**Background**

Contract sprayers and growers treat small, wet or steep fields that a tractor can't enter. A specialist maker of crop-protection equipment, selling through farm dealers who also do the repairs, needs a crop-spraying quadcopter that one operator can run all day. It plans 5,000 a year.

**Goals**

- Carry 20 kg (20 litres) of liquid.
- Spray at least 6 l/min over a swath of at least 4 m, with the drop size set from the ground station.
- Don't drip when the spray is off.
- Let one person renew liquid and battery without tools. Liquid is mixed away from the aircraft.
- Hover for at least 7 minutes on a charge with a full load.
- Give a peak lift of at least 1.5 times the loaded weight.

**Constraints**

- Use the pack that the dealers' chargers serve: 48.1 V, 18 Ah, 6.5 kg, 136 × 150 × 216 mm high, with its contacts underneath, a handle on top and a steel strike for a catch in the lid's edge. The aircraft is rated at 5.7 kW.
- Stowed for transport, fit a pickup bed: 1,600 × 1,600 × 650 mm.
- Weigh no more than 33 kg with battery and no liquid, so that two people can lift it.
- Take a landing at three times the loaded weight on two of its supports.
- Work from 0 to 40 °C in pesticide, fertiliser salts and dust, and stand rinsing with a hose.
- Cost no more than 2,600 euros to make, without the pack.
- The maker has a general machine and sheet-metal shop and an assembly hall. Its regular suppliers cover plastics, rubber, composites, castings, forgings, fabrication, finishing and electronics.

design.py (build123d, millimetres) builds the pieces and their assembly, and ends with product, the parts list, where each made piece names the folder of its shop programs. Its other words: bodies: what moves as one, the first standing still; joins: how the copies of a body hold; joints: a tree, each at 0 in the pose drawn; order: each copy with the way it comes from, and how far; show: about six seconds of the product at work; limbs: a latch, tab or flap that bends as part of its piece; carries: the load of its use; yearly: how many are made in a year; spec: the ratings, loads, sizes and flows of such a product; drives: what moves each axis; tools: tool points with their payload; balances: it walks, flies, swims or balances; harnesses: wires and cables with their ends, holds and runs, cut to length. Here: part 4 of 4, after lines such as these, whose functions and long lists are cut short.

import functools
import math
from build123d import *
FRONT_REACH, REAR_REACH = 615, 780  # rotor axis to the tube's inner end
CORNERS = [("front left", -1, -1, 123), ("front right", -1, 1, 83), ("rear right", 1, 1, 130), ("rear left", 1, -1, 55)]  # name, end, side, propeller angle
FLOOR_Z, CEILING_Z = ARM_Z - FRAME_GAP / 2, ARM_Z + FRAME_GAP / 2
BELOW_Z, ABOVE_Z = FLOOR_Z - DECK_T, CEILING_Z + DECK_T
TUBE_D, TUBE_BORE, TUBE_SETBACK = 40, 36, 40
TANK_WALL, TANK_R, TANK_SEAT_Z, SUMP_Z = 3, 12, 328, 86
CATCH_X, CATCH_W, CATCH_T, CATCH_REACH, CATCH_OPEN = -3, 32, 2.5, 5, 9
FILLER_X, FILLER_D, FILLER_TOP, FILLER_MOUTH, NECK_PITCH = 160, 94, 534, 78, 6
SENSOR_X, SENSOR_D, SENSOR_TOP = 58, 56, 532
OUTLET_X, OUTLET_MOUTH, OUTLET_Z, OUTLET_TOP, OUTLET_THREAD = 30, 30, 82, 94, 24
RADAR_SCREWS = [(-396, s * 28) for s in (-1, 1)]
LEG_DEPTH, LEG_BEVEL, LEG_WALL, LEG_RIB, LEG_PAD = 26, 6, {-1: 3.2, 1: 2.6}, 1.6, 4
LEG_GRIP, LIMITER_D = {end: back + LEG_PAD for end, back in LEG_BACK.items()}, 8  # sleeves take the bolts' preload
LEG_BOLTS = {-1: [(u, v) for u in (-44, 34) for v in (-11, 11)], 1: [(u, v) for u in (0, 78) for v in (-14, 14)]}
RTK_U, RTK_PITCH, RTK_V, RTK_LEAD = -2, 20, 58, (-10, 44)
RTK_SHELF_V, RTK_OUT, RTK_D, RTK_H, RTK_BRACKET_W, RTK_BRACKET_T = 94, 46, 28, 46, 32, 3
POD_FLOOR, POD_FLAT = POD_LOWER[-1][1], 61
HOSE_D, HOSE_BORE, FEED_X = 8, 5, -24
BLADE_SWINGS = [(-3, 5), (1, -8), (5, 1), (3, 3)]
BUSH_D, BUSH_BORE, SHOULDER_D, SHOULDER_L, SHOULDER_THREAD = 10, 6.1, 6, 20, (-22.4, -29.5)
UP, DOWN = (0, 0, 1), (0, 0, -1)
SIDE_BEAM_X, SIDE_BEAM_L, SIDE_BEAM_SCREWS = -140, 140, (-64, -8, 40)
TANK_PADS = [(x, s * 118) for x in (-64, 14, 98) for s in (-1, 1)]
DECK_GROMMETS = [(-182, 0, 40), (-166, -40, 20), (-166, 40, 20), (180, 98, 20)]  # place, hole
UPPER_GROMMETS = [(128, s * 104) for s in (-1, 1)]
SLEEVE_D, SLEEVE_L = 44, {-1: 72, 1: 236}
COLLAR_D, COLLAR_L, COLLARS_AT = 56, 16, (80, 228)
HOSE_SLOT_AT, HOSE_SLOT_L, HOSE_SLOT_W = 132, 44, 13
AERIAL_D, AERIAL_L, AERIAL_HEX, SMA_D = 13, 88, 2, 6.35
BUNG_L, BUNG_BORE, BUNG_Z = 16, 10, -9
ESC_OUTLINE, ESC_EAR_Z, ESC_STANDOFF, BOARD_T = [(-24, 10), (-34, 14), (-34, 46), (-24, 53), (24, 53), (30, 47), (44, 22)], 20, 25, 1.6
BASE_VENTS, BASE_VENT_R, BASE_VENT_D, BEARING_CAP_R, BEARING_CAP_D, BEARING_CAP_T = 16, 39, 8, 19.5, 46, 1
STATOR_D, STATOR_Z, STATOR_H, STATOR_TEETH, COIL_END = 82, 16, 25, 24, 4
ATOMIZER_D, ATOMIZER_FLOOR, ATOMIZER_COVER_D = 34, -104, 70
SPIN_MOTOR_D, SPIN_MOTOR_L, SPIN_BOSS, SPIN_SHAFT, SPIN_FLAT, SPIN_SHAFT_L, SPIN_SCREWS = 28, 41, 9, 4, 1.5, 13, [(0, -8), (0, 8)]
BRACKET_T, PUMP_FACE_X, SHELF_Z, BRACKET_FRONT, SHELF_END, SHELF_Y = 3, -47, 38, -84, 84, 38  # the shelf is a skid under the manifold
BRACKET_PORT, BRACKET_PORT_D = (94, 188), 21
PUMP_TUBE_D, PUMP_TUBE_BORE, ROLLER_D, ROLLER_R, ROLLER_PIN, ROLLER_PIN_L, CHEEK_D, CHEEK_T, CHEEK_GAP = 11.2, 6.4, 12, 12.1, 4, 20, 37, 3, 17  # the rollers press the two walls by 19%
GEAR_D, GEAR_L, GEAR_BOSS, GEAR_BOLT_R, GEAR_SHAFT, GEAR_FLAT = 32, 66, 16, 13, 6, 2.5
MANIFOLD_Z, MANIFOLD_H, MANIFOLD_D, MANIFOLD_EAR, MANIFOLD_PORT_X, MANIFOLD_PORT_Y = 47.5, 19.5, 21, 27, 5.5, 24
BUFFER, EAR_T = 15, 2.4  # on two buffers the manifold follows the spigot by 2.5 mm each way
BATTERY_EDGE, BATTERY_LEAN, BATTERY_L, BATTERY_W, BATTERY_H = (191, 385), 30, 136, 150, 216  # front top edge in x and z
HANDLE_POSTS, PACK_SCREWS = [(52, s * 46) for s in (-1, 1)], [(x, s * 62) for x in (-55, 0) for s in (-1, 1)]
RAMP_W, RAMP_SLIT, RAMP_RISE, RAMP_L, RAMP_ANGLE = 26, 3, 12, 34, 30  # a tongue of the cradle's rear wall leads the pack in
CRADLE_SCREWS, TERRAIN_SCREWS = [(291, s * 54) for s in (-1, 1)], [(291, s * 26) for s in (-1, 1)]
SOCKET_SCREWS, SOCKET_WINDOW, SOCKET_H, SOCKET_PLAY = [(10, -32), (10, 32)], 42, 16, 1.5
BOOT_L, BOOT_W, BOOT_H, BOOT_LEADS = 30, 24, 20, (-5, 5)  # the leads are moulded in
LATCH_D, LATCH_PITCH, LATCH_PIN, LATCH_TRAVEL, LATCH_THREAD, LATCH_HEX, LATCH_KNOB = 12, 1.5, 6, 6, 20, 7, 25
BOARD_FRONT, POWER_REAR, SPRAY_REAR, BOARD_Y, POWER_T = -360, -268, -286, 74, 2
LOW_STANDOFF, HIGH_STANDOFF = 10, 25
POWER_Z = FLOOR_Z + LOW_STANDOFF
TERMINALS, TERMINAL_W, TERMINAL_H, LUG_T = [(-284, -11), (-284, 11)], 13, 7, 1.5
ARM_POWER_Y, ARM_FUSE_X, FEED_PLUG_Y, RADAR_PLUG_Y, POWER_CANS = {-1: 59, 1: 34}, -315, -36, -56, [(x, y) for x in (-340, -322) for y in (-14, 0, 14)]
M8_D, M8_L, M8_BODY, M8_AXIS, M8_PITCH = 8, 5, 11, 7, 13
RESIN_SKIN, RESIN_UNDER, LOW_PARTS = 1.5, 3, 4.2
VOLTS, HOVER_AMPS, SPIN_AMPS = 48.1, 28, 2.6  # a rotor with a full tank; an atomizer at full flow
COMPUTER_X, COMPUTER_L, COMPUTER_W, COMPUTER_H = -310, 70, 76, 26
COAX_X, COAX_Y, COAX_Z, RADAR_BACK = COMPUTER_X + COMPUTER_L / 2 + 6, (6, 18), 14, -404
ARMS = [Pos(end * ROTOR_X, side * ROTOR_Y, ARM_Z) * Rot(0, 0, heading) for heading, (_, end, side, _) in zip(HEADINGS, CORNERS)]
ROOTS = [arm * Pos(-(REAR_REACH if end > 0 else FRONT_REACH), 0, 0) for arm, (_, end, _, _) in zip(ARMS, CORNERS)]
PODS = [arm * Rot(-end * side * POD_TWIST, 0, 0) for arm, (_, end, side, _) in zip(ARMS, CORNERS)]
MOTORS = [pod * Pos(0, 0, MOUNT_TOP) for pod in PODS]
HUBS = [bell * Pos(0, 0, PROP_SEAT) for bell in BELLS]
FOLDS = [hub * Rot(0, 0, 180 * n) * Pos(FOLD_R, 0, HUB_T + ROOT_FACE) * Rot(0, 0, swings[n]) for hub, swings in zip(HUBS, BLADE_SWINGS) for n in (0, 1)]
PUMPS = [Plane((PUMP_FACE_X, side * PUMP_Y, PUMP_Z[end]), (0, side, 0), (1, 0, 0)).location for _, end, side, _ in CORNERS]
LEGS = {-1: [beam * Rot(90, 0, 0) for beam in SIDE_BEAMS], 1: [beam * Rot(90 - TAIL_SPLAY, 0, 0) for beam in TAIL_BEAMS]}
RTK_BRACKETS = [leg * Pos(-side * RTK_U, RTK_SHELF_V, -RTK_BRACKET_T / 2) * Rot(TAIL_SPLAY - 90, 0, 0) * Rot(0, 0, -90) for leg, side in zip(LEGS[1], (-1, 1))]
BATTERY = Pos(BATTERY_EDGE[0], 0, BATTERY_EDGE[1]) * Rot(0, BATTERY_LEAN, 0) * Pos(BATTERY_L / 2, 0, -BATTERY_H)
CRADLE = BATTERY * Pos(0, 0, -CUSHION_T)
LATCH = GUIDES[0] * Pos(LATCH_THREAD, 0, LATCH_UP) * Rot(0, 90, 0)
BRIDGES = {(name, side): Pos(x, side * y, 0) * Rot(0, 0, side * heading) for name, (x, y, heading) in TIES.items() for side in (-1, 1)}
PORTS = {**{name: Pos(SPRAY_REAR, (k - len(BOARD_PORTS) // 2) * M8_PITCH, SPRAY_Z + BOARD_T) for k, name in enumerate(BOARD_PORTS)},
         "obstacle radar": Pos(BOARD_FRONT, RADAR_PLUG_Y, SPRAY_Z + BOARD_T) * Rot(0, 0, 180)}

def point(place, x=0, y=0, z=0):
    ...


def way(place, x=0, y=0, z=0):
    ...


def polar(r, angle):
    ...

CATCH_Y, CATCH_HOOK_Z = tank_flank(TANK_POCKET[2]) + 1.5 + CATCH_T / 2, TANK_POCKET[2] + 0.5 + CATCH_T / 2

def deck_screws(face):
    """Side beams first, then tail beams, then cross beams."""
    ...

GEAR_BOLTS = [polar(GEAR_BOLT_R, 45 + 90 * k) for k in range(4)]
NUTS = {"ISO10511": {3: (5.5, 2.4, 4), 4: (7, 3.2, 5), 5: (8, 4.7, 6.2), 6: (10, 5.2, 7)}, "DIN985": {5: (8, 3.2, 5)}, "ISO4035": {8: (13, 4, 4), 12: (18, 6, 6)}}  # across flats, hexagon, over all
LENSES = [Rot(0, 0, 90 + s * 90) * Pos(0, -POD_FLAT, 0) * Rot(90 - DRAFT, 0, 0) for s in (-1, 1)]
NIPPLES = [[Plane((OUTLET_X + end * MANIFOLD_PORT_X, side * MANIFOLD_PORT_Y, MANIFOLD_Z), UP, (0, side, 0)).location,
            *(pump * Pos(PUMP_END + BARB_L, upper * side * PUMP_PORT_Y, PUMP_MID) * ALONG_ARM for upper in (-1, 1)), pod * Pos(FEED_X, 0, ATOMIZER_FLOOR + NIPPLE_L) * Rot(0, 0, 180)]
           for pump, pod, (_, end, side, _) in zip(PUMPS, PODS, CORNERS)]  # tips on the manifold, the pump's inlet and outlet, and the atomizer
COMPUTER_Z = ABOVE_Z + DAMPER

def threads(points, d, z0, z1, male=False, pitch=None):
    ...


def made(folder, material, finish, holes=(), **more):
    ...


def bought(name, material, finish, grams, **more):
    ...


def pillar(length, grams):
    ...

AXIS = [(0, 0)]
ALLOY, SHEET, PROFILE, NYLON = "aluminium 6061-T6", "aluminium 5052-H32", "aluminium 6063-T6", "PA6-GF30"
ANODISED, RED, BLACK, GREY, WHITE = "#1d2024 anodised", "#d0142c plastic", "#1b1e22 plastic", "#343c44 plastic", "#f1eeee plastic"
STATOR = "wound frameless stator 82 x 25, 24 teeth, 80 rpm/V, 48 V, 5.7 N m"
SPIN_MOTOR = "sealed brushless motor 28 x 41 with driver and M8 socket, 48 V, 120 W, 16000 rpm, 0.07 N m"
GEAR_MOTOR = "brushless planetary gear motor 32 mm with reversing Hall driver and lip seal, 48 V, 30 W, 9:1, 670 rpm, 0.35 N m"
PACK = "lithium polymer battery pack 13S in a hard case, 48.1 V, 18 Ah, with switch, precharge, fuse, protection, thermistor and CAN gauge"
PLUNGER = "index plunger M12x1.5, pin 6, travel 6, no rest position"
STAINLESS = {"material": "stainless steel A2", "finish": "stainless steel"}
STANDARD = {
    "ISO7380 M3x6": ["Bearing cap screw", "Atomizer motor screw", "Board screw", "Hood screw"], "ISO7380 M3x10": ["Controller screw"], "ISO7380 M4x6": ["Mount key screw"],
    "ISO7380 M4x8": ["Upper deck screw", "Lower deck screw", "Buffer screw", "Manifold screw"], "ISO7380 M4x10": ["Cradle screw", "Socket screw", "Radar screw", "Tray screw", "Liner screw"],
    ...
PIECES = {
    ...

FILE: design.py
    "Pod top": made("pod_top", "PC-ABS", RED), "Pod bottom": made("pod_bottom", "PC-ABS", RED), "Pod bumper": made("bumper", "PP", GREY), "Lamp lens": made("lamp_lens", "PC", WHITE),
    "Atomizer housing": made("atomizer_housing", NYLON, BLACK), "Feed ring": made("feed_ring", NYLON, BLACK), "Atomizer disc": made("atomizer_disc", "acetal (POM)", BLACK),
    "Pump housing": made("pump_housing", NYLON, BLACK), "Pump lid": made("pump_lid", NYLON, BLACK), "Pump rotor cheek": made("rotor_cheek", NYLON, BLACK),
    "Pump roller": made("pump_roller", "acetal (POM)", WHITE), "Manifold": made("manifold", "PP", BLACK), "Socket funnel": made("socket_funnel", "PP", BLACK),
    "Tank": made("tank", "HDPE", WHITE), "Filler cap": made("filler_cap", "PP", WHITE), "Tank liner": made("tank_liner", "PP", BLACK), "Tank latch": made("tank_latch", "PA6", BLACK),
    "Canopy": made("canopy", "PC-ABS", RED), "Hood": made("hood", "PC-ABS", GREY), "Nose tray": made("nose_tray", NYLON, BLACK),
    **{f"{corner.capitalize()} arm tube": bought(f"roll-wrapped carbon fibre tube 40 x 36 x {(REAR_REACH if end > 0 else FRONT_REACH) - TUBE_SETBACK}, cut and drilled, {corner}", "carbon fibre", "#22272d plastic", 270 if end > 0 else 210)
       for corner, end, _, _ in CORNERS},
    "Root nut": bought("low nylon-insert lock nut DIN 985 M5, A2", "stainless steel A2", "stainless steel", 1.3, threads=threads(AXIS, 5, 0, NUTS["DIN985"][5][2])),  # low, so that the bolt passes its ring
    "Arm bung": bought("slit closed-cell EPDM foam cable bung 37 x 16, bore 10", "foam", "black foam", 2),
    **{f"{row} leg sleeve": bought(f"aluminium spacer {LIMITER_D} x 5.2 x {LEG_GRIP[end]}", "aluminium", "aluminium", grams) for row, end, grams in (("Front", -1, 0.55), ("Rear", 1, 0.3))},
    "Front hose grommet": bought("oval rubber grommet 44 x 13, 2 mm wall", "rubber EPDM", "black rubber", 1.3),
    "Rear hose grommet": bought("oval rubber grommet 44 x 13, 4 mm wall", "rubber EPDM", "black rubber", 1.6),
    "Large grommet": bought("EPDM cable ring 40 x 32, groove 2", "rubber EPDM", "black rubber", 6),
    "Small grommet": bought("EPDM cable ring 20 x 16, groove 2", "rubber EPDM", "black rubber", 1.5),
    "Bracket grommet": bought("EPDM cable ring 21 x 17, groove 3", "rubber EPDM", "black rubber", 2),
    "Stator core": bought(STATOR, "electrical steel", "dark grey steel", 430), "Stator winding": bought(STATOR, "copper", "copper", 190),
    "Magnet ring": bought("frameless rotor magnet ring 89 x 83 x 25, 28 poles, NdFeB N42SH", "NdFeB magnet", "nickel", 132),
    "Shaft shim": bought("shim ring DIN 988 15 x 21 x 0.5", "stainless steel", "stainless steel", 0.7),
    "Shaft circlip": bought("shaft circlip DIN 471 15 x 1, groove 14.3 x 1.1", "spring steel", "blackened spring steel", 0.7, flexible=True),
    "Friction washer": bought("nylon friction washer 10.2 x 28 x 0.8", "PA6", WHITE, 0.5), "Thrust washer": bought("hard stainless shim washer 10.2 x 28 x 0.5", "stainless spring steel 301", "stainless steel", 2.1),
    "Disc spring": bought("stainless disc spring DIN 2093 C, 20 x 10.2 x 0.5, 254 N", "stainless spring steel 301", "stainless steel", 0.9, flexible=True),
    "Blade bolt": bought("shoulder screw 6 x 20, M5, ISO 7379, A2", "stainless steel A2", "stainless steel", 8.2, threads=threads(AXIS, 5, *SHOULDER_THREAD, True)),
    "Controller standoff": pillar(ESC_STANDOFF, 1.8), "Low standoff": pillar(LOW_STANDOFF, 0.7), "High standoff": pillar(HIGH_STANDOFF, 1.8),
    "Thermal pad": bought("self-adhesive insulating thermal pad 68 x 15 x 0.5, 3 W/mK", "acrylic rubber", "grey rubber", 1.4),
    "Atomizer motor": bought(SPIN_MOTOR, "aluminium and steel", ANODISED, 84, threads=threads(SPIN_SCREWS, 3, 0, 6)),
    "Atomizer shaft": bought(SPIN_MOTOR, "stainless steel", "stainless steel", 4, threads=threads(AXIS, 2, -SPIN_SHAFT_L, 5.5 - SPIN_SHAFT_L)),
    "Pump motor": bought(GEAR_MOTOR, "aluminium and steel", ANODISED, 190, threads=threads(GEAR_BOLTS, 3, 0, -8)), "Pump shaft": bought(GEAR_MOTOR, "stainless steel", "stainless steel", 10),
    "Pump tube": bought("peristaltic pump tube 6.4 x 11.2, chemical-resistant", "TPE", "#e6d9b0 rubber", 7, tube=PUMP_TUBE_D, flexible=True),
    "Tube connector": bought("reducing barbed hose connector 6.4 to 5, panel groove", "PP", WHITE, 0.7),
    "Hose clip": bought("one-ear hose clip 8.7 x 5 x 0.5", "stainless steel 304", "stainless steel", 0.8, set=True),  # its ear is pinched shut on the hose
    "Manifold buffer": bought("rubber buffer mount 15 x 15 M4, two tapped holes", "stainless plates bonded to EPDM rubber", "black rubber", 7, threads=threads(AXIS, 4, 0, 5.5) + threads(AXIS, 4, BUFFER, BUFFER - 5.5)),
    "Outlet fitting": bought("spin-weld tank fitting M24x1.5, flange 46", "HDPE", WHITE, 8, threads=threads(AXIS, OUTLET_THREAD, OUTLET_Z, OUTLET_TOP, False, 1.5)),
    "Outlet valve": bought("dry-break tank outlet valve M24x1.5 with 50-mesh strainer and FKM poppet", "PP", WHITE, 24, threads=threads(AXIS, OUTLET_THREAD, OUTLET_Z, OUTLET_TOP, True, 1.5)),
    "Valve seal": bought("flat sealing ring 24 x 30 x 2", "rubber FKM", "black rubber", 1), "Spigot O-ring": {"bought": "ORING 13x2", "material": "rubber FKM"},
    "Cap gasket": bought("closed-cell EPDM foam gasket 76 x 101 x 2.4", "foam", "black foam", 1.5), "Sensor gasket": bought("closed-cell EPDM foam gasket 38 x 61 x 2.4", "foam", "black foam", 1),
    "Cap vent": bought("umbrella vent valve 14 mm", "silicone", "white rubber", 0.3),
    "Contents sensor": bought("sealed wireless tank level sensor, 430 mm probe, self-powered, in a screw cap", "PP", "#dfe2ee plastic", 110),
    "Battery": bought(PACK, "lithium polymer cells in a PC-ABS case", GREY, 6420, threads=threads(HANDLE_POSTS, 6, BATTERY_H, BATTERY_H - 12)),
    "Battery handle": bought(PACK, "aluminium", "#d8dbe0 paint", 80, threads=threads(HANDLE_POSTS, 6, 0, -10, True)),
    "Battery socket": bought("sealed blind-mate connector 60 V, 150 A, 2 power and 3 data contacts that float 1.5 mm, moulded-in leads", "PA6-GF30 and copper", BLACK, 120, threads=threads(SOCKET_SCREWS, 4, 0, 9)),
    "Battery cushion": bought("self-adhesive EPDM foam strip 110 x 15 x 4.5", "foam", "black foam", 1.5),
    "Stud terminal": bought("press-fit power terminal 13 x 13, 25 pins, M6 stud, 250 A", "brass", "tin", 13, threads=threads(AXIS, 6, TERMINAL_H, TERMINAL_H + 10, True)),
    "Terminal boot": bought("insulating boot for an M6 cable lug", "rubber EPDM", "black rubber", 3),
    "Board socket": bought("right-angle M8 board socket, 4 pins, IP67, 60 V, 4 A", "PA6-GF30 and brass", BLACK, 4),
    "Index plunger body": bought(PLUNGER, "zinc steel", "zinc steel", 16, threads=threads(AXIS, LATCH_D, -1, -LATCH_THREAD, True, LATCH_PITCH)), "Index plunger pin": bought(PLUNGER, "steel pin with a pa6 knob", "black", 16),
    "Damper": bought("hollow silicone damper ball 15, for 8 mm holes, 50 g, 0.5 N/mm", "silicone", "black rubber", 1.3),
    "Flight computer": bought("sealed flight computer with IMU, barometer, compass, dual RTK and radio, CAN, 12 V 8 W", "aluminium", ANODISED, 190),
    "Obstacle radar": bought("millimetre-wave obstacle radar, CAN, 12 V 3 W", "PBT-GF30", BLACK, 90, threads=threads(RADAR_SCREWS, 4, 0, 8)),
    "Terrain radar": bought("terrain radar with optical flow sensor, CAN, 12 V 3 W", "PBT-GF30", "#4a464a plastic", 70, threads=threads(TERRAIN_SCREWS, 4, 0, -9)),
    "RTK antenna": bought("helical RTK antenna with an SMA socket in its M8 stud", "ASA", BLACK, 24, threads=threads(AXIS, 8, 0, -8, True, 1)),
    "Aerial socket": bought("SMA bulkhead socket, M6 stud, crimped to RG178", "brass", "nickel", 3, threads=threads(AXIS, 6, 0, -6, True) + threads(AXIS, SMA_D, AERIAL_HEX, AERIAL_HEX + 7, True, 0.706)),
    "Link aerial": bought("2.4 GHz whip aerial, SMA", "brass in a pliant plastic sheath", BLACK, 12, threads=threads(AXIS, SMA_D, AERIAL_HEX, AERIAL_HEX + 8, False, 0.706)),
    **{name: {"bought": size, **(STAINLESS if size.startswith(("ISO", "TAPPING")) else {})} for size, names in STANDARD.items() for name in names}}


# Bodies, joints and order of assembly

def of(name, count=1, unit=0):
    """The copies of a piece in one of several like units."""
    return [f"{name}-{unit * count + k + 1}" for k in range(count)]


def put(names, origin=UP, travel=60, path=None):
    return {"put": [names] if isinstance(names, str) else names, **({"path": path} if path else {"from": list(origin), "travel": travel})}


def group(name, first, *steps):
    return {"group": name, "steps": [{"put": [first] if isinstance(first, str) else first}, *steps]}


def poured(name):
    return {"put": [name], "in_place": "poured"}


def hinge(name, on, place, **more):
    return {"name": name, "type": "hinge", "on": on, "moves": name, "at": point(place), "axis": way(place, z=1), **more}


BATTERY_AXIS, FOLD_RANGE = way(BATTERY, z=1), [-116, 121]
BODIES = {"frame": ["Lower deck-1"], "battery": ["Battery-1", "Battery handle-1"], "latch": ["Index plunger pin-1"],
          "tank": [f"{name}-1" for name in ("Tank", "Outlet fitting", "Outlet valve", "Valve seal", "Spigot O-ring")],
          "cap": ["Filler cap-1", "Cap gasket-1", "Cap vent-1"], "sensor cap": ["Contents sensor-1", "Sensor gasket-1"]}
JOINTS = [{"name": "tank", "type": "slide", "on": "frame", "moves": "tank", "at": [OUTLET_X, 0, TANK_SEAT_Z], "axis": UP, "range": [0, 320], "comes_out": True, "holds_by": "hand", "after": {"tank latch": CATCH_OPEN}},
          hinge("cap", "tank", Pos(FILLER_X, 0, FILLER_TOP), type="screw", pitch=NECK_PITCH, range=[0, 1080], comes_out=True, holds_by=["Cap gasket-1", "Tank-1"]),
          hinge("sensor cap", "tank", Pos(SENSOR_X, 0, SENSOR_TOP), type="screw", pitch=NECK_PITCH, range=[0, 400], comes_out=True, holds_by=["Sensor gasket-1", "Tank-1"]),
          {"name": "latch", "type": "slide", "on": "frame", "moves": "latch", "at": point(LATCH), "axis": way(LATCH, z=1), "range": [0, LATCH_TRAVEL]},
          {"name": "battery", "type": "slide", "on": "frame", "moves": "battery", "at": point(BATTERY), "axis": BATTERY_AXIS, "range": [0, 280], "comes_out": True, "holds_by": "hand", "after": {"latch": LATCH_TRAVEL}}]  # the plunger locks it, and a hand holds it once that is pulled
JOINS = [*([pad, "Upper deck-1", "glue"] for pad in of("Tank pad", len(TANK_PADS))), ["Outlet fitting-1", "Tank-1", "weld"],  # spin-welded
         *([insert, "Hood-1", "press"] for insert in of("Hood insert", 4)),  # knurled and set hot
         *([terminal, "Power board-1", "press"] for terminal in of("Stud terminal", 2)), *([boot, nut, "press"] for boot, nut in zip(of("Terminal boot", 2), of("Terminal nut", 2))),
         *([socket, "Spray board-1", "solder"] for socket in of("Board socket", len(PORTS))), *([f"{name} potting-1", f"{name}-1", "glue"] for name in ("Power board", "Spray board")),
         *([cushion, "Battery cradle-1", "glue"] for cushion in of("Battery cushion", 2)), ["Skid stud-1", "Battery cradle-1", "press"], ["Cap vent-1", "Filler cap-1", "snap"],
         *([damper, plate, "snap"] for damper in of("Damper", 4) for plate in ("Upper deck-1", "Flight computer-1")),
         *([part, "Lower deck-1", "snap"] for part in ("Large grommet-1", *of("Small grommet", 3))),
         *([part, "Upper deck-1", "snap"] for part in of("Small grommet", 5)[3:]), ["Bracket grommet-1", "Pump bracket-1", "snap"]]
NIPPLE_OWNERS = [["Manifold-1", *of("Tube connector", 2, k)[::side], f"Atomizer housing-{k + 1}"] for k, (_, _, side, _) in enumerate(CORNERS)]
DRIVES, LEG_STEPS, ARM_STEPS, POWER_STEPS, PUMP_STEPS, POD_STEPS, PROP_STEPS = ([] for _ in range(7))

for k, (corner, end, side, _) in enumerate(CORNERS):
    def own(name, count=1):
        return of(name, count, k) if count > 1 else f"{name}-{k + 1}"

    row, hand = ("Front" if end < 0 else "Rear"), ("Clockwise" if end * side > 0 else "Anticlockwise")
    tube, sleeve, liner = f"{corner.capitalize()} arm tube-1", *(f"{row} {name}-{k % 2 + 1}" for name in ("sleeve", "hose grommet"))
    up, down, inward = way(PODS[k], z=1), way(PODS[k], z=-1), way(ARMS[k], -1)
    rotor, disc, pump = (f"{corner} {name}" for name in ("rotor", "atomizer", "pump"))
    blades, washers, plates, clips = of(f"{hand} blade", 2, k // 2), own("Friction washer", 4), own("Hub plate", 2), own("Hose clip", 4)
    outers, inners, cheeks, clamps = own("Bearing outer ring", 2), own("Bearing inner ring", 2), own("Pump rotor cheek", 2), own("Root clamp", 2)

    BODIES[rotor] = [*map(own, ("Motor bell", "Flux ring", "Magnet ring", "Motor shaft", "Bell spacer", "Shaft shim", "Shaft circlip", "Hub spacer")), *inners, *plates, *washers,
                     *own("Hub screw", 4), *(copy for name in ("Blade bush", "Thrust washer", "Disc spring", "Blade bolt washer", "Blade bolt", "Blade nut washer", "Blade nut") for copy in own(name, 2))]
    BODIES[disc] = [*map(own, ("Atomizer shaft", "Atomizer disc", "Disc screw"))]
    BODIES[pump] = [own("Pump shaft"), *cheeks, *own("Pump roller", 3), *own("Roller bearing", 6), *own("Roller pin", 3)]  # each roller also turns freely on its bearings
    JOINTS += [hinge(rotor, "frame", HUBS[k]), hinge(disc, "frame", PODS[k] * Pos(0, 0, ATOMIZER_FLOOR)), hinge(pump, "frame", PUMPS[k])]
    for n, blade in enumerate(blades):
        fold = f"{corner} blade {n + 1}"
        BODIES[fold] = [blade]
        JOINTS.append(hinge(fold, rotor, FOLDS[2 * k + n], range=sorted(-end * side * angle - BLADE_SWINGS[k][n] for angle in FOLD_RANGE), holds_by=[washers[2 * n + 1], blade]))
    DRIVES += [{"joint": rotor, "by": [own("Stator core"), own("Magnet ring")], "rated": 5.7, "peak": 10, "speed": 2750 * 6},
               {"joint": disc, "by": [own("Atomizer motor"), own("Atomizer shaft")], "rated": 0.07, "peak": 0.1, "speed": 16000 * 6},
               {"joint": pump, "by": [own("Pump motor"), own("Pump shaft")], "rated": 0.35, "peak": 0.8, "speed": 670 * 6}]

    n = int(side > 0)
    unit = 2 * (end > 0) + n
    leg_name, leg_place, foot = f"{row} leg {corner.split()[1]}-1", LEGS[end][n], f"Foot-{unit + 1}"
    JOINS += [[foot, leg_name, "glue"], [sleeve, tube, "glue"], [liner, tube, "glue"], [own("Arm bung"), tube, "press"],
              [own("Stator core"), own("Motor base"), "glue"], [own("Flux ring"), own("Motor bell"), "glue"], [own("Magnet ring"), own("Flux ring"), "glue"],
              [own("Motor shaft"), own("Motor bell"), "press"], *([race, own("Motor base"), "press"] for race in outers), *([lens, own("Pod top"), "glue"] for lens in own("Lamp lens", 2)),
              *([race, own("Motor shaft"), "press"] for race in inners),  # a push fit between spacer and circlip
              *([pin, cheek, "press"] for pin in own("Roller pin", 3) for cheek in cheeks),  # a push fit, shut in by blind holes
              *([own("Controller potting"), own(name), "glue"] for name in ("Speed controller board", "Controller heat sink case")), [own("Thermal pad"), own("Controller heat sink case"), "glue"],
              *([clip, on, "crimp"] for clip, on in zip(clips, NIPPLE_OWNERS[k])), [own("Feed ring"), own("Atomizer housing"), "weld"],
              *([bearing, roller, "press"] for bearing, roller in zip(own("Roller bearing", 6), 2 * own("Pump roller", 3))),
              *([connector, own("Pump tube"), "press"] for connector in own("Tube connector", 2))]  # the tube is stretched over a barb

    antenna = [put(f"Antenna bracket-{n + 1}", way(leg_place, y=1)), put(of("Antenna screw", 2, n), way(leg_place, z=-1)), put(f"RTK antenna-{n + 1}"), put(f"Antenna nut-{n + 1}", DOWN, 10)]
    outward, off_bolt, nuts = way(leg_place, z=1), [12 * v for v in way(leg_place, z=-1)], of("Leg nut", 4, unit)
    if end < 0:
        JOINS.append([f"Front leg back-{n + 1}", leg_name, "weld"])  # vibration-welded along rim and ribs
        leg_parts = [put(f"Front leg back-{n + 1}", way(leg_place, z=-1)), put(foot, way(leg_place, y=-1))]
        leg_nuts = [put(pair, path=[off_bolt, [SIDE_BEAM_L / 3 - u, 0, 0], [0, -side * 90, 0]]) for pair, (u, _) in zip((nuts[:2], nuts[2:]), LEG_BOLTS[-1][::2])]
    else:
        leg_parts, leg_nuts = [put(foot, way(leg_place, y=-1)), *antenna], [put(nuts, path=[off_bolt, [0, -side * 90, 0]])]
    LEG_STEPS += [group(f"{corner} leg", leg_name, *leg_parts, put(of(f"{row} leg sleeve", 4, n), outward)), put(f"@{corner} leg", outward, 80),
                  put(of("Leg washer", 4, unit), outward), put(of(f"{row} leg bolt", 4, n), outward), *leg_nuts]

    collars = of("Arm collar", 2, k % 2)
    JOINS += [[collar, sleeve, "glue"] for collar in collars if end > 0]
    fittings = [put(collars[1], inward, 250), put(collars[0], inward, 100), put([f"Collar screw-{k % 2 + 1}", f"Aerial socket-{k % 2 + 1}"], DOWN)]
    ARM_STEPS += [put(clamps[0]), group(f"{corner} arm", tube, put(sleeve, inward, 250), *fittings * (end > 0), put(liner, DOWN), put(own("Arm bung"), inward)), put(f"@{corner} arm", UP, 140), put(clamps[1])]

    POWER_STEPS += [
        group(f"{corner} controller", own("Controller heat sink case"), put(own("Thermal pad"), up), put(own("Speed controller board"), up), poured(own("Controller potting"))),
        group(f"{corner} bell", own("Motor bell"), put(own("Motor shaft"), up, 90), put(own("Flux ring"), down), put(own("Magnet ring"), down), put(own("Bell spacer"), down, 70)),
        group(f"{corner} motor", own("Motor base"), put([outers[1], inners[1]], up), put([own("Stator core"), own("Stator winding")], up),
              put(f"@{corner} bell", up, 80),  # a tube through the empty lower seat backs the upper bearing's inner ring
              put([outers[0], inners[0]], down),  # pressed by both rings at once
              put(own("Shaft shim"), down), put(own("Shaft circlip"), down), put(own("Bearing cap"), down), put(own("Bearing cap screw", 3), down),
              put(own("Motor mount"), down), put(own("Motor screw", 4) + own("Controller standoff", 4), down), put(f"@{corner} controller", down), put(own("Controller screw", 4), down)),
        put(f"@{corner} motor", up), put(own("Mount key screw"), up), put(own("Mount cap"), down),
        put(own("Mount screw", 4), down)]  # crosswise to 1 N m and no more, with thread locker: the clamp's split stays open

    aft = (1, 0, 0)
    PUMP_STEPS += [
        put([own("Pump motor"), own("Pump shaft")], (-1, 0, 0)), put(own("Pump housing"), aft, 40), put(own("Pump screw", 4), aft, 40),
        *(group(f"{pump} roller {i + 1}", roller, put(own("Roller bearing", 6)[i], (-1, 0, 0)), put(own("Roller bearing", 6)[i + 3], aft)) for i, roller in enumerate(own("Pump roller", 3))),
        group(f"{pump} rotor", cheeks[0], put(own("Roller pin", 3), aft), *(put(f"@{pump} roller {i + 1}", aft) for i in range(3)), put(cheeks[1], aft)), put(f"@{pump} rotor", aft, 40),
        group(f"{pump} tube", own("Pump tube"), put(own("Tube connector", 2), (0, side, 0))), put(f"@{pump} tube", aft, 40), put(own("Pump lid"), aft, 30), put(own("Pump lid screw", 3), aft, 30),
        put(clips[1:3], (0, side, 0), 15)]

    POD_STEPS += [
        group(f"{corner} nozzle", own("Atomizer housing"), put(own("Feed ring"), down), put(clips[3], up), put([own("Atomizer motor"), own("Atomizer shaft")], up, 70), put(own("Atomizer motor screw", 2), down), put(own("Atomizer disc"), down),
              put(own("Disc screw"), down), put(own("Pod bottom"), up), put(own("Atomizer screw", 3), up, 80)),
        put(f"@{corner} nozzle", down, 80), put(own("Pod bumper"), path=[[12 * v for v in up], [60 * v for v in way(PODS[k], 1)]]),
        group(f"{corner} shroud", own("Pod top"), *(put(lens, way(PODS[k] * place, z=1)) for lens, place in zip(own("Lamp lens", 2), LENSES))),
        put(f"@{corner} shroud", up, 130), put(own("Neck screw", 2) + own("Bumper screw", 2), down)]

    PROP_STEPS += [
        group(f"{corner} propeller", plates[0], put([own("Hub spacer"), *own("Blade bush", 2)], up), put(washers[::2], up), put(blades, up), put(washers[1::2], up), put(own("Thrust washer", 2), up), put(own("Disc spring", 2), up),
              put(plates[1], up), put(own("Blade bolt washer", 2), up), put(own("Blade bolt", 2), up), put(own("Blade nut washer", 2), down), put(own("Blade nut", 2), down)),
        put(f"@{corner} propeller", up), put(own("Hub screw", 4), up)]

ORDER = [
    {"put": ["Lower deck-1"]}, put(of("Side beam", 2) + of("Tail beam", 2) + of("Cross beam", 2)), put(of("Lower deck screw", len(deck_screws(-1)) - 2), DOWN), put(["Large grommet-1", *of("Small grommet", 3)]),
    group("cradle", "Battery cradle-1", put("Skid stud-1", BATTERY_AXIS, 200), put("Skid stay-1", way(BATTERY, z=-1)), put("Skid nut-2", way(BATTERY, z=-1), 20),
          put("Battery socket-1", BATTERY_AXIS, 200), put(of("Socket screw", 2), way(BATTERY, z=-1)), put(of("Battery cushion", 2), BATTERY_AXIS, 200)),
    put("@cradle", way(BATTERY * Rot(0, RAMP_ANGLE, 0), z=-1), 100), put(of("Cradle screw", 4), DOWN, 16), put(of("Cradle nut", 2)), put("Terrain radar-1", DOWN), put(of("Radar screw", 2, 1)),
    put("Pump bracket-1", DOWN), put("Bracket grommet-1", (-1, 0, 0), 20), put(of("Bracket screw", 4)), put(of("Bracket nut", 4), DOWN, 20),
    put("Bracket stay-1", DOWN), put("Stay screw-1"), put("Stay nut-1", DOWN, 20), put("Stay screw-2", (1, 0, 0)), put("Stay nut-2", (-1, 0, 0), 20),
    *PUMP_STEPS, put("Skid screw-1", DOWN), put("Skid nut-1", UP, 10),
    put(of("Manifold buffer", 2)), put(of("Buffer screw", 2), DOWN), put("Manifold-1"), *(put(f"Hose clip-{4 * k + 1}", (0, side, 0), 15) for k, (_, _, side, _) in enumerate(CORNERS)),
    put("Socket funnel-1"), put(of("Manifold screw", 2)), put(of("Low standoff", 4)), put(of("Standoff nut", 4), DOWN),
    group("power board", "Power board-1", put(of("Stud terminal", 2)), poured("Power board potting-1")), put("@power board"), put(of("Terminal nut", 2)), put(of("Terminal boot", 2) + of("High standoff", 4)),
    group("spray board", "Spray board-1", put(of("Board socket", len(PORTS))), poured("Spray board potting-1")), put("@spray board"), put(of("Board screw", 4)),
    put("Nose tray-1", DOWN, 80), put(of("Tray screw", 2), DOWN), put(of("Tray nut", 2)), put("Obstacle radar-1"), put(of("Radar screw", 2), DOWN), *ARM_STEPS,
    group("upper deck", "Upper deck-1", put(of("Battery guide", 2) + of("Damper", 4) + of("Tank pad", len(TANK_PADS)) + of("Small grommet", 5)[3:]), put(of("Guide screw", 4)), put(of("Guide nut", 4), DOWN),
          put("Flight computer-1")),
    put("@upper deck", UP, 150), put(of("Upper deck screw", len(deck_screws(1)) - 2), UP, 15), put(of("Root bolt", 16), UP, 80), put(of("Root nut", 16) + of("Root key screw", 4), DOWN, 16),
    *LEG_STEPS, put("Tank liner-1", UP, 120), put(of("Liner screw", 2)), put("Tank latch-1"), put(of("Latch screw", 2)), *POWER_STEPS, put(of("Link aerial", 2), DOWN), *POD_STEPS,
    group("nose cover", "Hood-1", put(of("Hood insert", 4), DOWN), put("Canopy-1", UP, 200), put(of("Canopy screw", 4), DOWN, 90)), put("@nose cover", UP, 200), put(of("Hood screw", 4), DOWN, 80), *PROP_STEPS,
    group("filler cap", "Filler cap-1", put("Cap vent-1", DOWN), put("Cap gasket-1", DOWN)),
    group("full tank", "Tank-1", put("Outlet fitting-1", DOWN), put("Valve seal-1", DOWN), put("Outlet valve-1", DOWN), put("Spigot O-ring-1", DOWN), put("Sensor gasket-1"),
          {**put("Contents sensor-1", path=[[0, 0, 24], [0, 0, 430]]), "lead": NECK_PITCH, "at": [SENSOR_X, 0, SENSOR_TOP]}, {**put("@filler cap", UP, 24), "lead": NECK_PITCH, "at": [FILLER_X, 0, FILLER_TOP]}),
    put("@full tank", UP, 400), put(["Battery-1", "Battery handle-1"], BATTERY_AXIS, 300),
    put("Plunger nut-1", way(LATCH, z=1)), put(["Index plunger body-1", "Index plunger pin-1"], way(LATCH, z=1), 25)]  # fitted with its guide, and pulled to let the battery in


# Wiring and hoses
# 48.1 V: the battery (switch, precharge and fuse inside) feeds the power board through two AWG4 leads, 120 A in the hover and 300 A for seconds.
#   Each speed controller takes 28 A through a 60 A fuse and an AWG10 pair with an XT90 at each end, and drives its rotor through three AWG12 leads;
#   it measures each phase's current, limits it to 100 A and trips at 120 A. It feeds and commands its atomizer through a 5 A fuse.
#   The spray board takes 3 A through a 10 A fuse and an MR30 link, and feeds each pump (driver and Hall sensors inside) through a 2 A fuse, with a speed and a tacho line.
#   The speed line's pulse width sets the sense too: every pump draws at its lower port, so the right-hand pumps turn against the left-hand ones.
# 12 V, 0.7 A: the flight computer's alone, from a converter on the spray board with its own 2 A fuse on the power board.
# 12 V, 0.5 A: from a second converter, to each radar through a 0.5 A fuse. Each speed controller makes its own.
# CAN joins the flight computer, the battery's gauge, the radars, the spray board and the speed controllers, through sealed M8 plugs. The flight computer
#   stops all drives over CAN; the battery's switch cuts their supply. The two RTK antennas and the two link aerials reach it by coax.

FORE, AFT = (-1, 0, 0), (1, 0, 0)
BUS_CORES = [["+12V", "1", "1", "red", 0.7], ["CANH", "2", "2", "white", 0.05], ["CANL", "3", "3", "blue", 0.05], ["GND", "4", "4", "black", 0.7]]
SPIN_WIRES = [("+48V_A", 1, "red", SPIN_AMPS), ("GND", 3, "black", SPIN_AMPS), ("SPIN", 4, "white", 0.01)]  # pins of a three-pole M8 plug, IEC 61076-2-104
POD_PLUGS = {"supply": ("XT90", (-62, 0, 8.5)), "data": ("M8 4", (-74, -8, -3))}  # the pairs that lie in the arm's end
HARNESSES = []


def harness(name, after, ends, runs, holds=None, **contents):
    HARNESSES.append({"name": name, "after": after, "ends": ends, "holds": holds or {}, "runs": runs, **contents})


def sealant(on, at, along):
    return {"by": "glue", "on": on, "at": list(at), "along": list(along)}


def plug(board, ref, **more):
    return {"board": board, "ref": ref, **more}


def tail(on, at, out, by="lead", **more):
    return {"on": on, "by": by, "at": list(at), "out": list(out), **more}


def tie(name, side, z):
    return {"tie": "Lower deck-1", "at": point(BRIDGES[name, side], z=z), "along": way(BRIDGES[name, side], 1)}


def port(name, **more):
    place = PORTS[name]
    return tail(f"Board socket-{list(PORTS).index(name) + 1}", point(place, M8_L + RESIN_SKIN, 0, M8_AXIS), way(place, 1), "M8 4", keyed="numbered sleeve", **more)


def inline(pod, outward, other):
    return {name: {"by": by, "at": point(pod, *at), "out": way(pod, outward), "row": way(pod, y=1), "mates": f"{other}.{name}"} for name, (by, at) in POD_PLUGS.items()}


def bus(start, end, first=0):
    return {"kind": f"{4 - first}x0.14 screened cable", "d": 4.3 - 0.3 * first, "from": start, "to": end, "cores": BUS_CORES[first:]}


def coax(start, end):
    return {"kind": "coax RG178", "d": 1.8, "from": start, "to": end}


def hose(name, after, start, end, runs, colour, holds=None):
    harness(name, after, {"in": start, "out": end}, runs, holds, cables=[{"kind": f"{colour} PU hose {HOSE_D}x{HOSE_BORE}", "d": HOSE_D, "from": "in", "to": "out"}])


STUD_Z, POLES_48 = POWER_Z + POWER_T + TERMINAL_H, [("GND", "black"), ("+48V", "red")]
harness("Battery leads", "@power board",
        {**{f"board{n}": tail(f"Stud terminal-{n}", (*at, STUD_Z), AFT, "ring M6", row=UP) for n, at in enumerate(TERMINALS, 1)},
         **{f"pack{n}": tail("Battery socket-1", point(CRADLE, SOCKET_SCREWS[0][0] + x, BOOT_W / 2, 8 - BOOT_H), (0, 1, 0)) for n, x in enumerate(BOOT_LEADS, 1)}},
        [["board1", 101, "deck"], ["board2", 101, "deck"], ["deck", 210, [-158, 12, 228], [-135, 62, 212], [-95, 92, 192], "port", 156, [30, 96, 180], "split"], ["split", 94, "pack1"], ["split", 100, "pack2"]],
        {"deck": {"at": [-183, 0, 256], "along": [0.62, 0, -0.78]}, "port": {"by": "Bracket grommet-1", "at": [PUMP_FACE_X - BRACKET_T / 2, *BRACKET_PORT], "along": AFT}, "split": {"at": [96, 86, 160], "along": [0.85, -0.45, -0.25]}},
        wires=[[net, f"pack{n}.1", f"board{n}.1", f"AWG4 silicone {colour}", 120] for n, (net, colour) in enumerate(POLES_48, 1)])
harness("Spray board feed", "@spray board", {"source": plug("Power board-1", "J5"), "load": plug("Spray board-1", "J1")}, [["source", 50, [BOARD_FRONT - 30, FEED_PLUG_Y, 283], "load"]],
        wires=[[net, f"source.{i}", f"load.{i}", f"AWG16 silicone {colour}", amps] for i, (net, colour, amps) in enumerate((("+48V_FC", "orange", 0.2), ("GND", "black", 3), ("+48V_AUX", "red", 2.8)), 1)])
harness("Obstacle radar lead", "Obstacle radar-1", {"hub": port("obstacle radar", exit=[0, -1, 0]), "unit": tail("Obstacle radar-1", (RADAR_BACK - 14, -36, 268), (0, -1, 0))},
        [["hub", 105, [-400, -88, 288], "unit"]], cables=[bus("hub", "unit")])
harness("Flight computer lead", "@upper deck", {"hub": port("flight computer"), "unit": tail("Flight computer-1", (COMPUTER_X + COMPUTER_L / 2, -29, COMPUTER_Z + 18), AFT)},
        [["hub", 180, [-222, -22, 325], "unit"]], cables=[bus("hub", "unit")])

for k, (corner, end, side, _) in enumerate(CORNERS):
    title, root, pod, esc, n = corner.capitalize(), ROOTS[k], PODS[k], f"Speed controller board-{k + 1}", int(side > 0)

    def sided(*points):
        return [[x, side * y, z] for x, y, z in points]

    ends = {"power": plug("Power board-1", f"J{k + 1}"), "hub": port(f"{corner} arm"), **inline(pod, -1, f"{title} controller leads")}
    holds = {"root": {"by": f"Arm bung-{k + 1}", "at": point(root, BUNG_L / 2, 0, BUNG_Z), "along": way(root, 1)}, "tip": {"at": point(pod, -170, -2, 6), "along": way(pod, 1)}}
    runs, cables = [["tip", 92, "supply"], ["tip", 70, "data"]], [bus("hub", "data", 1)]
    if end < 0:
        runs += [["power", 75, *sided((-218, 78, 273)), "root"], ["hub", 80, *sided((-216, 80, 288)), "root"], ["root", 445, point(root, 250, 4, -4), "tip"]]
    else:
        radio, receiver = (tail("Flight computer-1", (COAX_X, side * y, COMPUTER_Z + COAX_Z), AFT, "SMA", fitted_in_place=True, keyed="colour ring") for y in COAX_Y)
        radio_drop, receiver_drop = (sided((-241, y + 4, 328), (-236, y + 12, 290)) for y in COAX_Y)
        holds |= {name: tie(name, side, FLOOR_Z + 7) for name in ("fore", "waist")}
        trunk = ["fore", 120, *sided((-152, 92, 264)), "waist"]
        harness(f"{title} aerial lead", f"@{corner} motor", {"radio": radio, "aerial": tail(f"Aerial socket-{k % 2 + 1}", point(root, COLLARS_AT[1], 0, -SLEEVE_D / 2), UP)},
                [["radio", 135, *radio_drop, *trunk, 365, *(point(root, *at) for at in ((-12, 0, BUNG_Z), (BUNG_L, 0, BUNG_Z), (170, -4, 10), (COLLARS_AT[1] + 14, -6, 8))), "aerial"]],
                {name: tie(name, side, FLOOR_Z + 1) for name in ("fore", "waist")}, cables=[coax("radio", "aerial")])
        ends |= {"receiver": receiver, "antenna": tail(f"RTK antenna-{n + 1}", point(RTK_BRACKETS[n], RTK_OUT, 0, -8), DOWN, "SMA")}
        holds |= {"aft": tie("aft", side, FLOOR_Z + 2 + 3 * n), "roof": sealant(f"Small grommet-{n + 4}", (UPPER_GROMMETS[1][0], side * (UPPER_GROMMETS[1][1] + 6.5), CEILING_Z + 1), DOWN)}
        runs += [["power", 57, "fore"], ["hub", 75, "fore"], ["receiver", 130, *receiver_drop, "fore"], [*trunk, 90, "root", 620, point(root, 52, 4, -3), point(root, 130, 7, 4), point(root, 400, 7, 4), "tip"],
                 ["antenna", 85, point(LEGS[1][n], -side * RTK_LEAD[0], RTK_LEAD[1], LEG_DEPTH - 1), "roof", 110, *sided((105, 108, 272)), "aft"], ["aft", 168, *sided((-20, 108, 261)), "waist"]]
        cables.append(coax("receiver", "antenna"))
        if side > 0:
            ends |= {"ground": port("terrain radar"), "radar": tail("Terrain radar-1", (TERRAIN_SCREWS[0][0] + 9, 38, 240), (0, 1, 0)),
                     "gauge": port("battery"), "pack": tail("Battery socket-1", point(CRADLE, SOCKET_SCREWS[0][0] + BOOT_L / 2, 8, 6 - BOOT_H), way(CRADLE, 0.5, 1))}
            runs += [["ground", 90, "fore"], ["gauge", 85, "fore"], ["radar", 172, [285, 75, 240], [225, 98, 230], "tail", 135, [140, 108, 268], "aft"], ["pack", 220, [185, 75, 135], [205, 98, 205], "tail"]]
            holds["tail"] = sealant("Small grommet-3", (DECK_GROMMETS[3][0], DECK_GROMMETS[3][1] + 2.6, BELOW_Z + 1), (-0.5, 0, 0.85))
            cables += [bus("ground", "radar"), bus("gauge", "pack", 1)]
    # Laid in arm and frame before the upper deck goes on, and plugged to the controller at this step
    harness(f"{title} arm", f"@{corner} motor", ends, runs, holds, cables=cables, wires=[[net.replace("+48V", f"+48V_M{k + 1}>+48V"), f"power.{i}", f"supply.{i}", f"AWG10 silicone {colour}", HOVER_AMPS] for i, (net, colour) in enumerate(POLES_48, 1)])
    harness(f"{title} controller leads", esc, {**inline(pod, 1, f"{title} arm"), "node": plug(esc, "J6", by="solder", out=way(pod, z=1)), **{f"pad{i}": plug(esc, f"J{i}", by="solder", out=way(pod, -1, 0, 1.2)) for i in (1, 2)}},
            [["supply", 31, "pad1"], ["supply", 31, "pad2"], {"via": ["data", 32, "node"], "cover": "twisted"}],
            wires=[*([net, f"supply.{i}", f"pad{i}.1", f"AWG10 silicone {colour}", HOVER_AMPS] for i, (net, colour) in enumerate(POLES_48, 1)),
                   *([net, f"data.{pin}", f"node.{i}", f"AWG26 silicone {colour}", 0.05] for i, (net, pin, _, colour, _) in enumerate(BUS_CORES[1:], 1))])

    for i, (phase, colour) in enumerate(zip("UVW", ("yellow", "blue", "black"))):
        coil = tail(f"Stator winding-{k + 1}", point(MOTORS[k], *polar(BASE_VENT_R - 0.5, (i - 1) * 360 / BASE_VENTS), STATOR_Z - COIL_END - 1), way(pod, z=-1), "bullet", mm2=4, amps=60, after=f"@{corner} controller")  # 4 mm gold bullets
        harness(f"{title} phase {phase}", esc, {"pad": plug(esc, f"J{i + 3}", by="solder", out=way(pod, z=1)), "coil": coil}, [{"via": ["pad", 29, "coil"], "cover": "shrink"}], wires=[[phase, "pad.1", "coil.1", f"AWG12 silicone {colour}", 36]])

    harness(f"{title} atomizer lead", esc, {"node": plug(esc, "J7", by="solder", out=way(pod, z=1)), "motor": tail(f"Atomizer motor-{k + 1}", point(pod, z=ATOMIZER_FLOOR + SPIN_MOTOR_L + M8_L), way(pod, z=1), "M8 3")},
            [{"via": ["node", 130, *(point(pod, *at) for at in ((-33, 30, 8), (-39, 40, -4), (-28, 36, -20), (-8, 14, -17))), "motor"], "cover": "sleeve"}],
            wires=[[net, f"node.{i}", f"motor.{pin}", f"AWG22 silicone {colour}", amps] for i, (net, pin, colour, amps) in enumerate(SPIN_WIRES, 1)])

    cores = [[net, str(i), str(i), colour, amps] for i, (net, colour, amps) in enumerate(((f"+48V_P{k + 1}", "red", 0.65), (f"SPEED{k + 1}", "white", 0.01), (f"TACHO{k + 1}", "yellow", 0.01), ("GND", "black", 0.65)), 1)]
    x, y, _ = DECK_GROMMETS[2]
    harness(f"{title} pump lead", "@spray board", {"hub": port(f"{corner} pump"), "motor": tail(f"Pump motor-{k + 1}", point(PUMPS[k], z=-BRACKET_T - GEAR_L), FORE)},
            [["hub", 115, point(PORTS[f"{corner} pump"], 75, 0, M8_AXIS), "deck", 150 if end < 0 else 95, "motor"]], {"deck": sealant(f"Small grommet-{n + 1}", (x, side * (y - 5 * end), BELOW_Z + 1), DOWN)},
            cables=[{"kind": "4x0.25 cable", "d": 4.8, "from": "hub", "to": "motor", "cores": cores}])

    source, inlet, outlet, feed = (tail(on, point(tip), way(tip, z=1), "fitting") for on, tip in zip(NIPPLE_OWNERS[k], NIPPLES[k]))
    loop = [175, *sided((16, 68, 48), (-12, 106, 66), (-30, 106, 104))] if end < 0 else [280, *sided((33, 78, 48), (-8, 126, 62), (-30, 134, 118), (-32, 114, 162))]
    hose(f"{title} suction hose", "Manifold-1", source, inlet, [["in", *loop, "out"]], "black")
    holds = {"slot": {"at": point(root, HOSE_SLOT_AT, 0, -20), "along": way(root, 1, 0, 0.45)}}
    if end < 0:
        holds["deck"] = tie("hose", side, BELOW_Z - 5)
    lead_in = [232, *sided((-42, 108, 148), (-80, 122, 172), (-140, 98, 232)), "deck", 163] if end < 0 else [203, *sided((-28, 116, 212))]
    inside = [point(root, COLLARS_AT[1], -8, -8), *(point(pod, *at) for at in ((-110, 5, -9), (-56, 4, -8), (-34, 1, -17), (FEED_X, 0, -40), (FEED_X, 0, POD_FLOOR)))]
    runs = [{"via": ["in", *lead_in, point(root, 40, 0, -42), point(root, 75, 0, -38), "slot"], "cover": "shrink"}, ["slot", 539 if end < 0 else 704, *inside, "out"]]
    hose(f"{title} delivery hose", f"@{corner} nozzle", outlet, feed, runs, "white", holds)

SPINNING = {f"{corner} rotor": -end * side for corner, end, side, _ in CORNERS}
SPRAYING = {f"{corner} {name}": turns for corner, _, side, _ in CORNERS for name, turns in (("atomizer", 2880), ("pump", -side * 720))}

product = {
    "name": "Crop-spraying quadcopter, 20 litres",
    "yearly": 5000,
    "pieces": PIECES, "bodies": BODIES, "joins": JOINS, "joints": JOINTS, "drives": DRIVES, "order": ORDER, "harnesses": HARNESSES,
    "limbs": [{"name": "tank latch", "of": "Tank latch-1", "box": [[CATCH_Y - 15, ABOVE_Z + 8, -CATCH_W], [CATCH_Y + 15, CATCH_HOOK_Z + 35, CATCH_W]],
               "at": [CATCH_X, CATCH_Y, ABOVE_Z + 8], "axis": FORE, "range": [0, CATCH_OPEN]}],
    "balances": True,
    "tools": [{"on": "Tank-1", "at": [0, 0, 380], "payload_kg": 20}],
    "carries": [{"on": ["Tank-1"], "newtons": 200}],
    "show": [{"move": {name: 360 * hand for name, hand in SPINNING.items()}, "seconds": 1.5},
             {"move": {**{name: 2520 * hand for name, hand in SPINNING.items()}, **SPRAYING}, "seconds": 4.5, "steady": True}],
    "spec": {"grams": 19300 + 6500, "size": [None, None, 550], "volts": VOLTS, "watts": 5700,  # empty aircraft and battery
             "flows": [{"of": "water", "bar": 0.05, "in": [OUTLET_X, 0, OUTLET_TOP + 36], "out": [OUTLET_X - MANIFOLD_PORT_X, 2 - MANIFOLD_PORT_Y, MANIFOLD_Z], "bore": 3}]}}
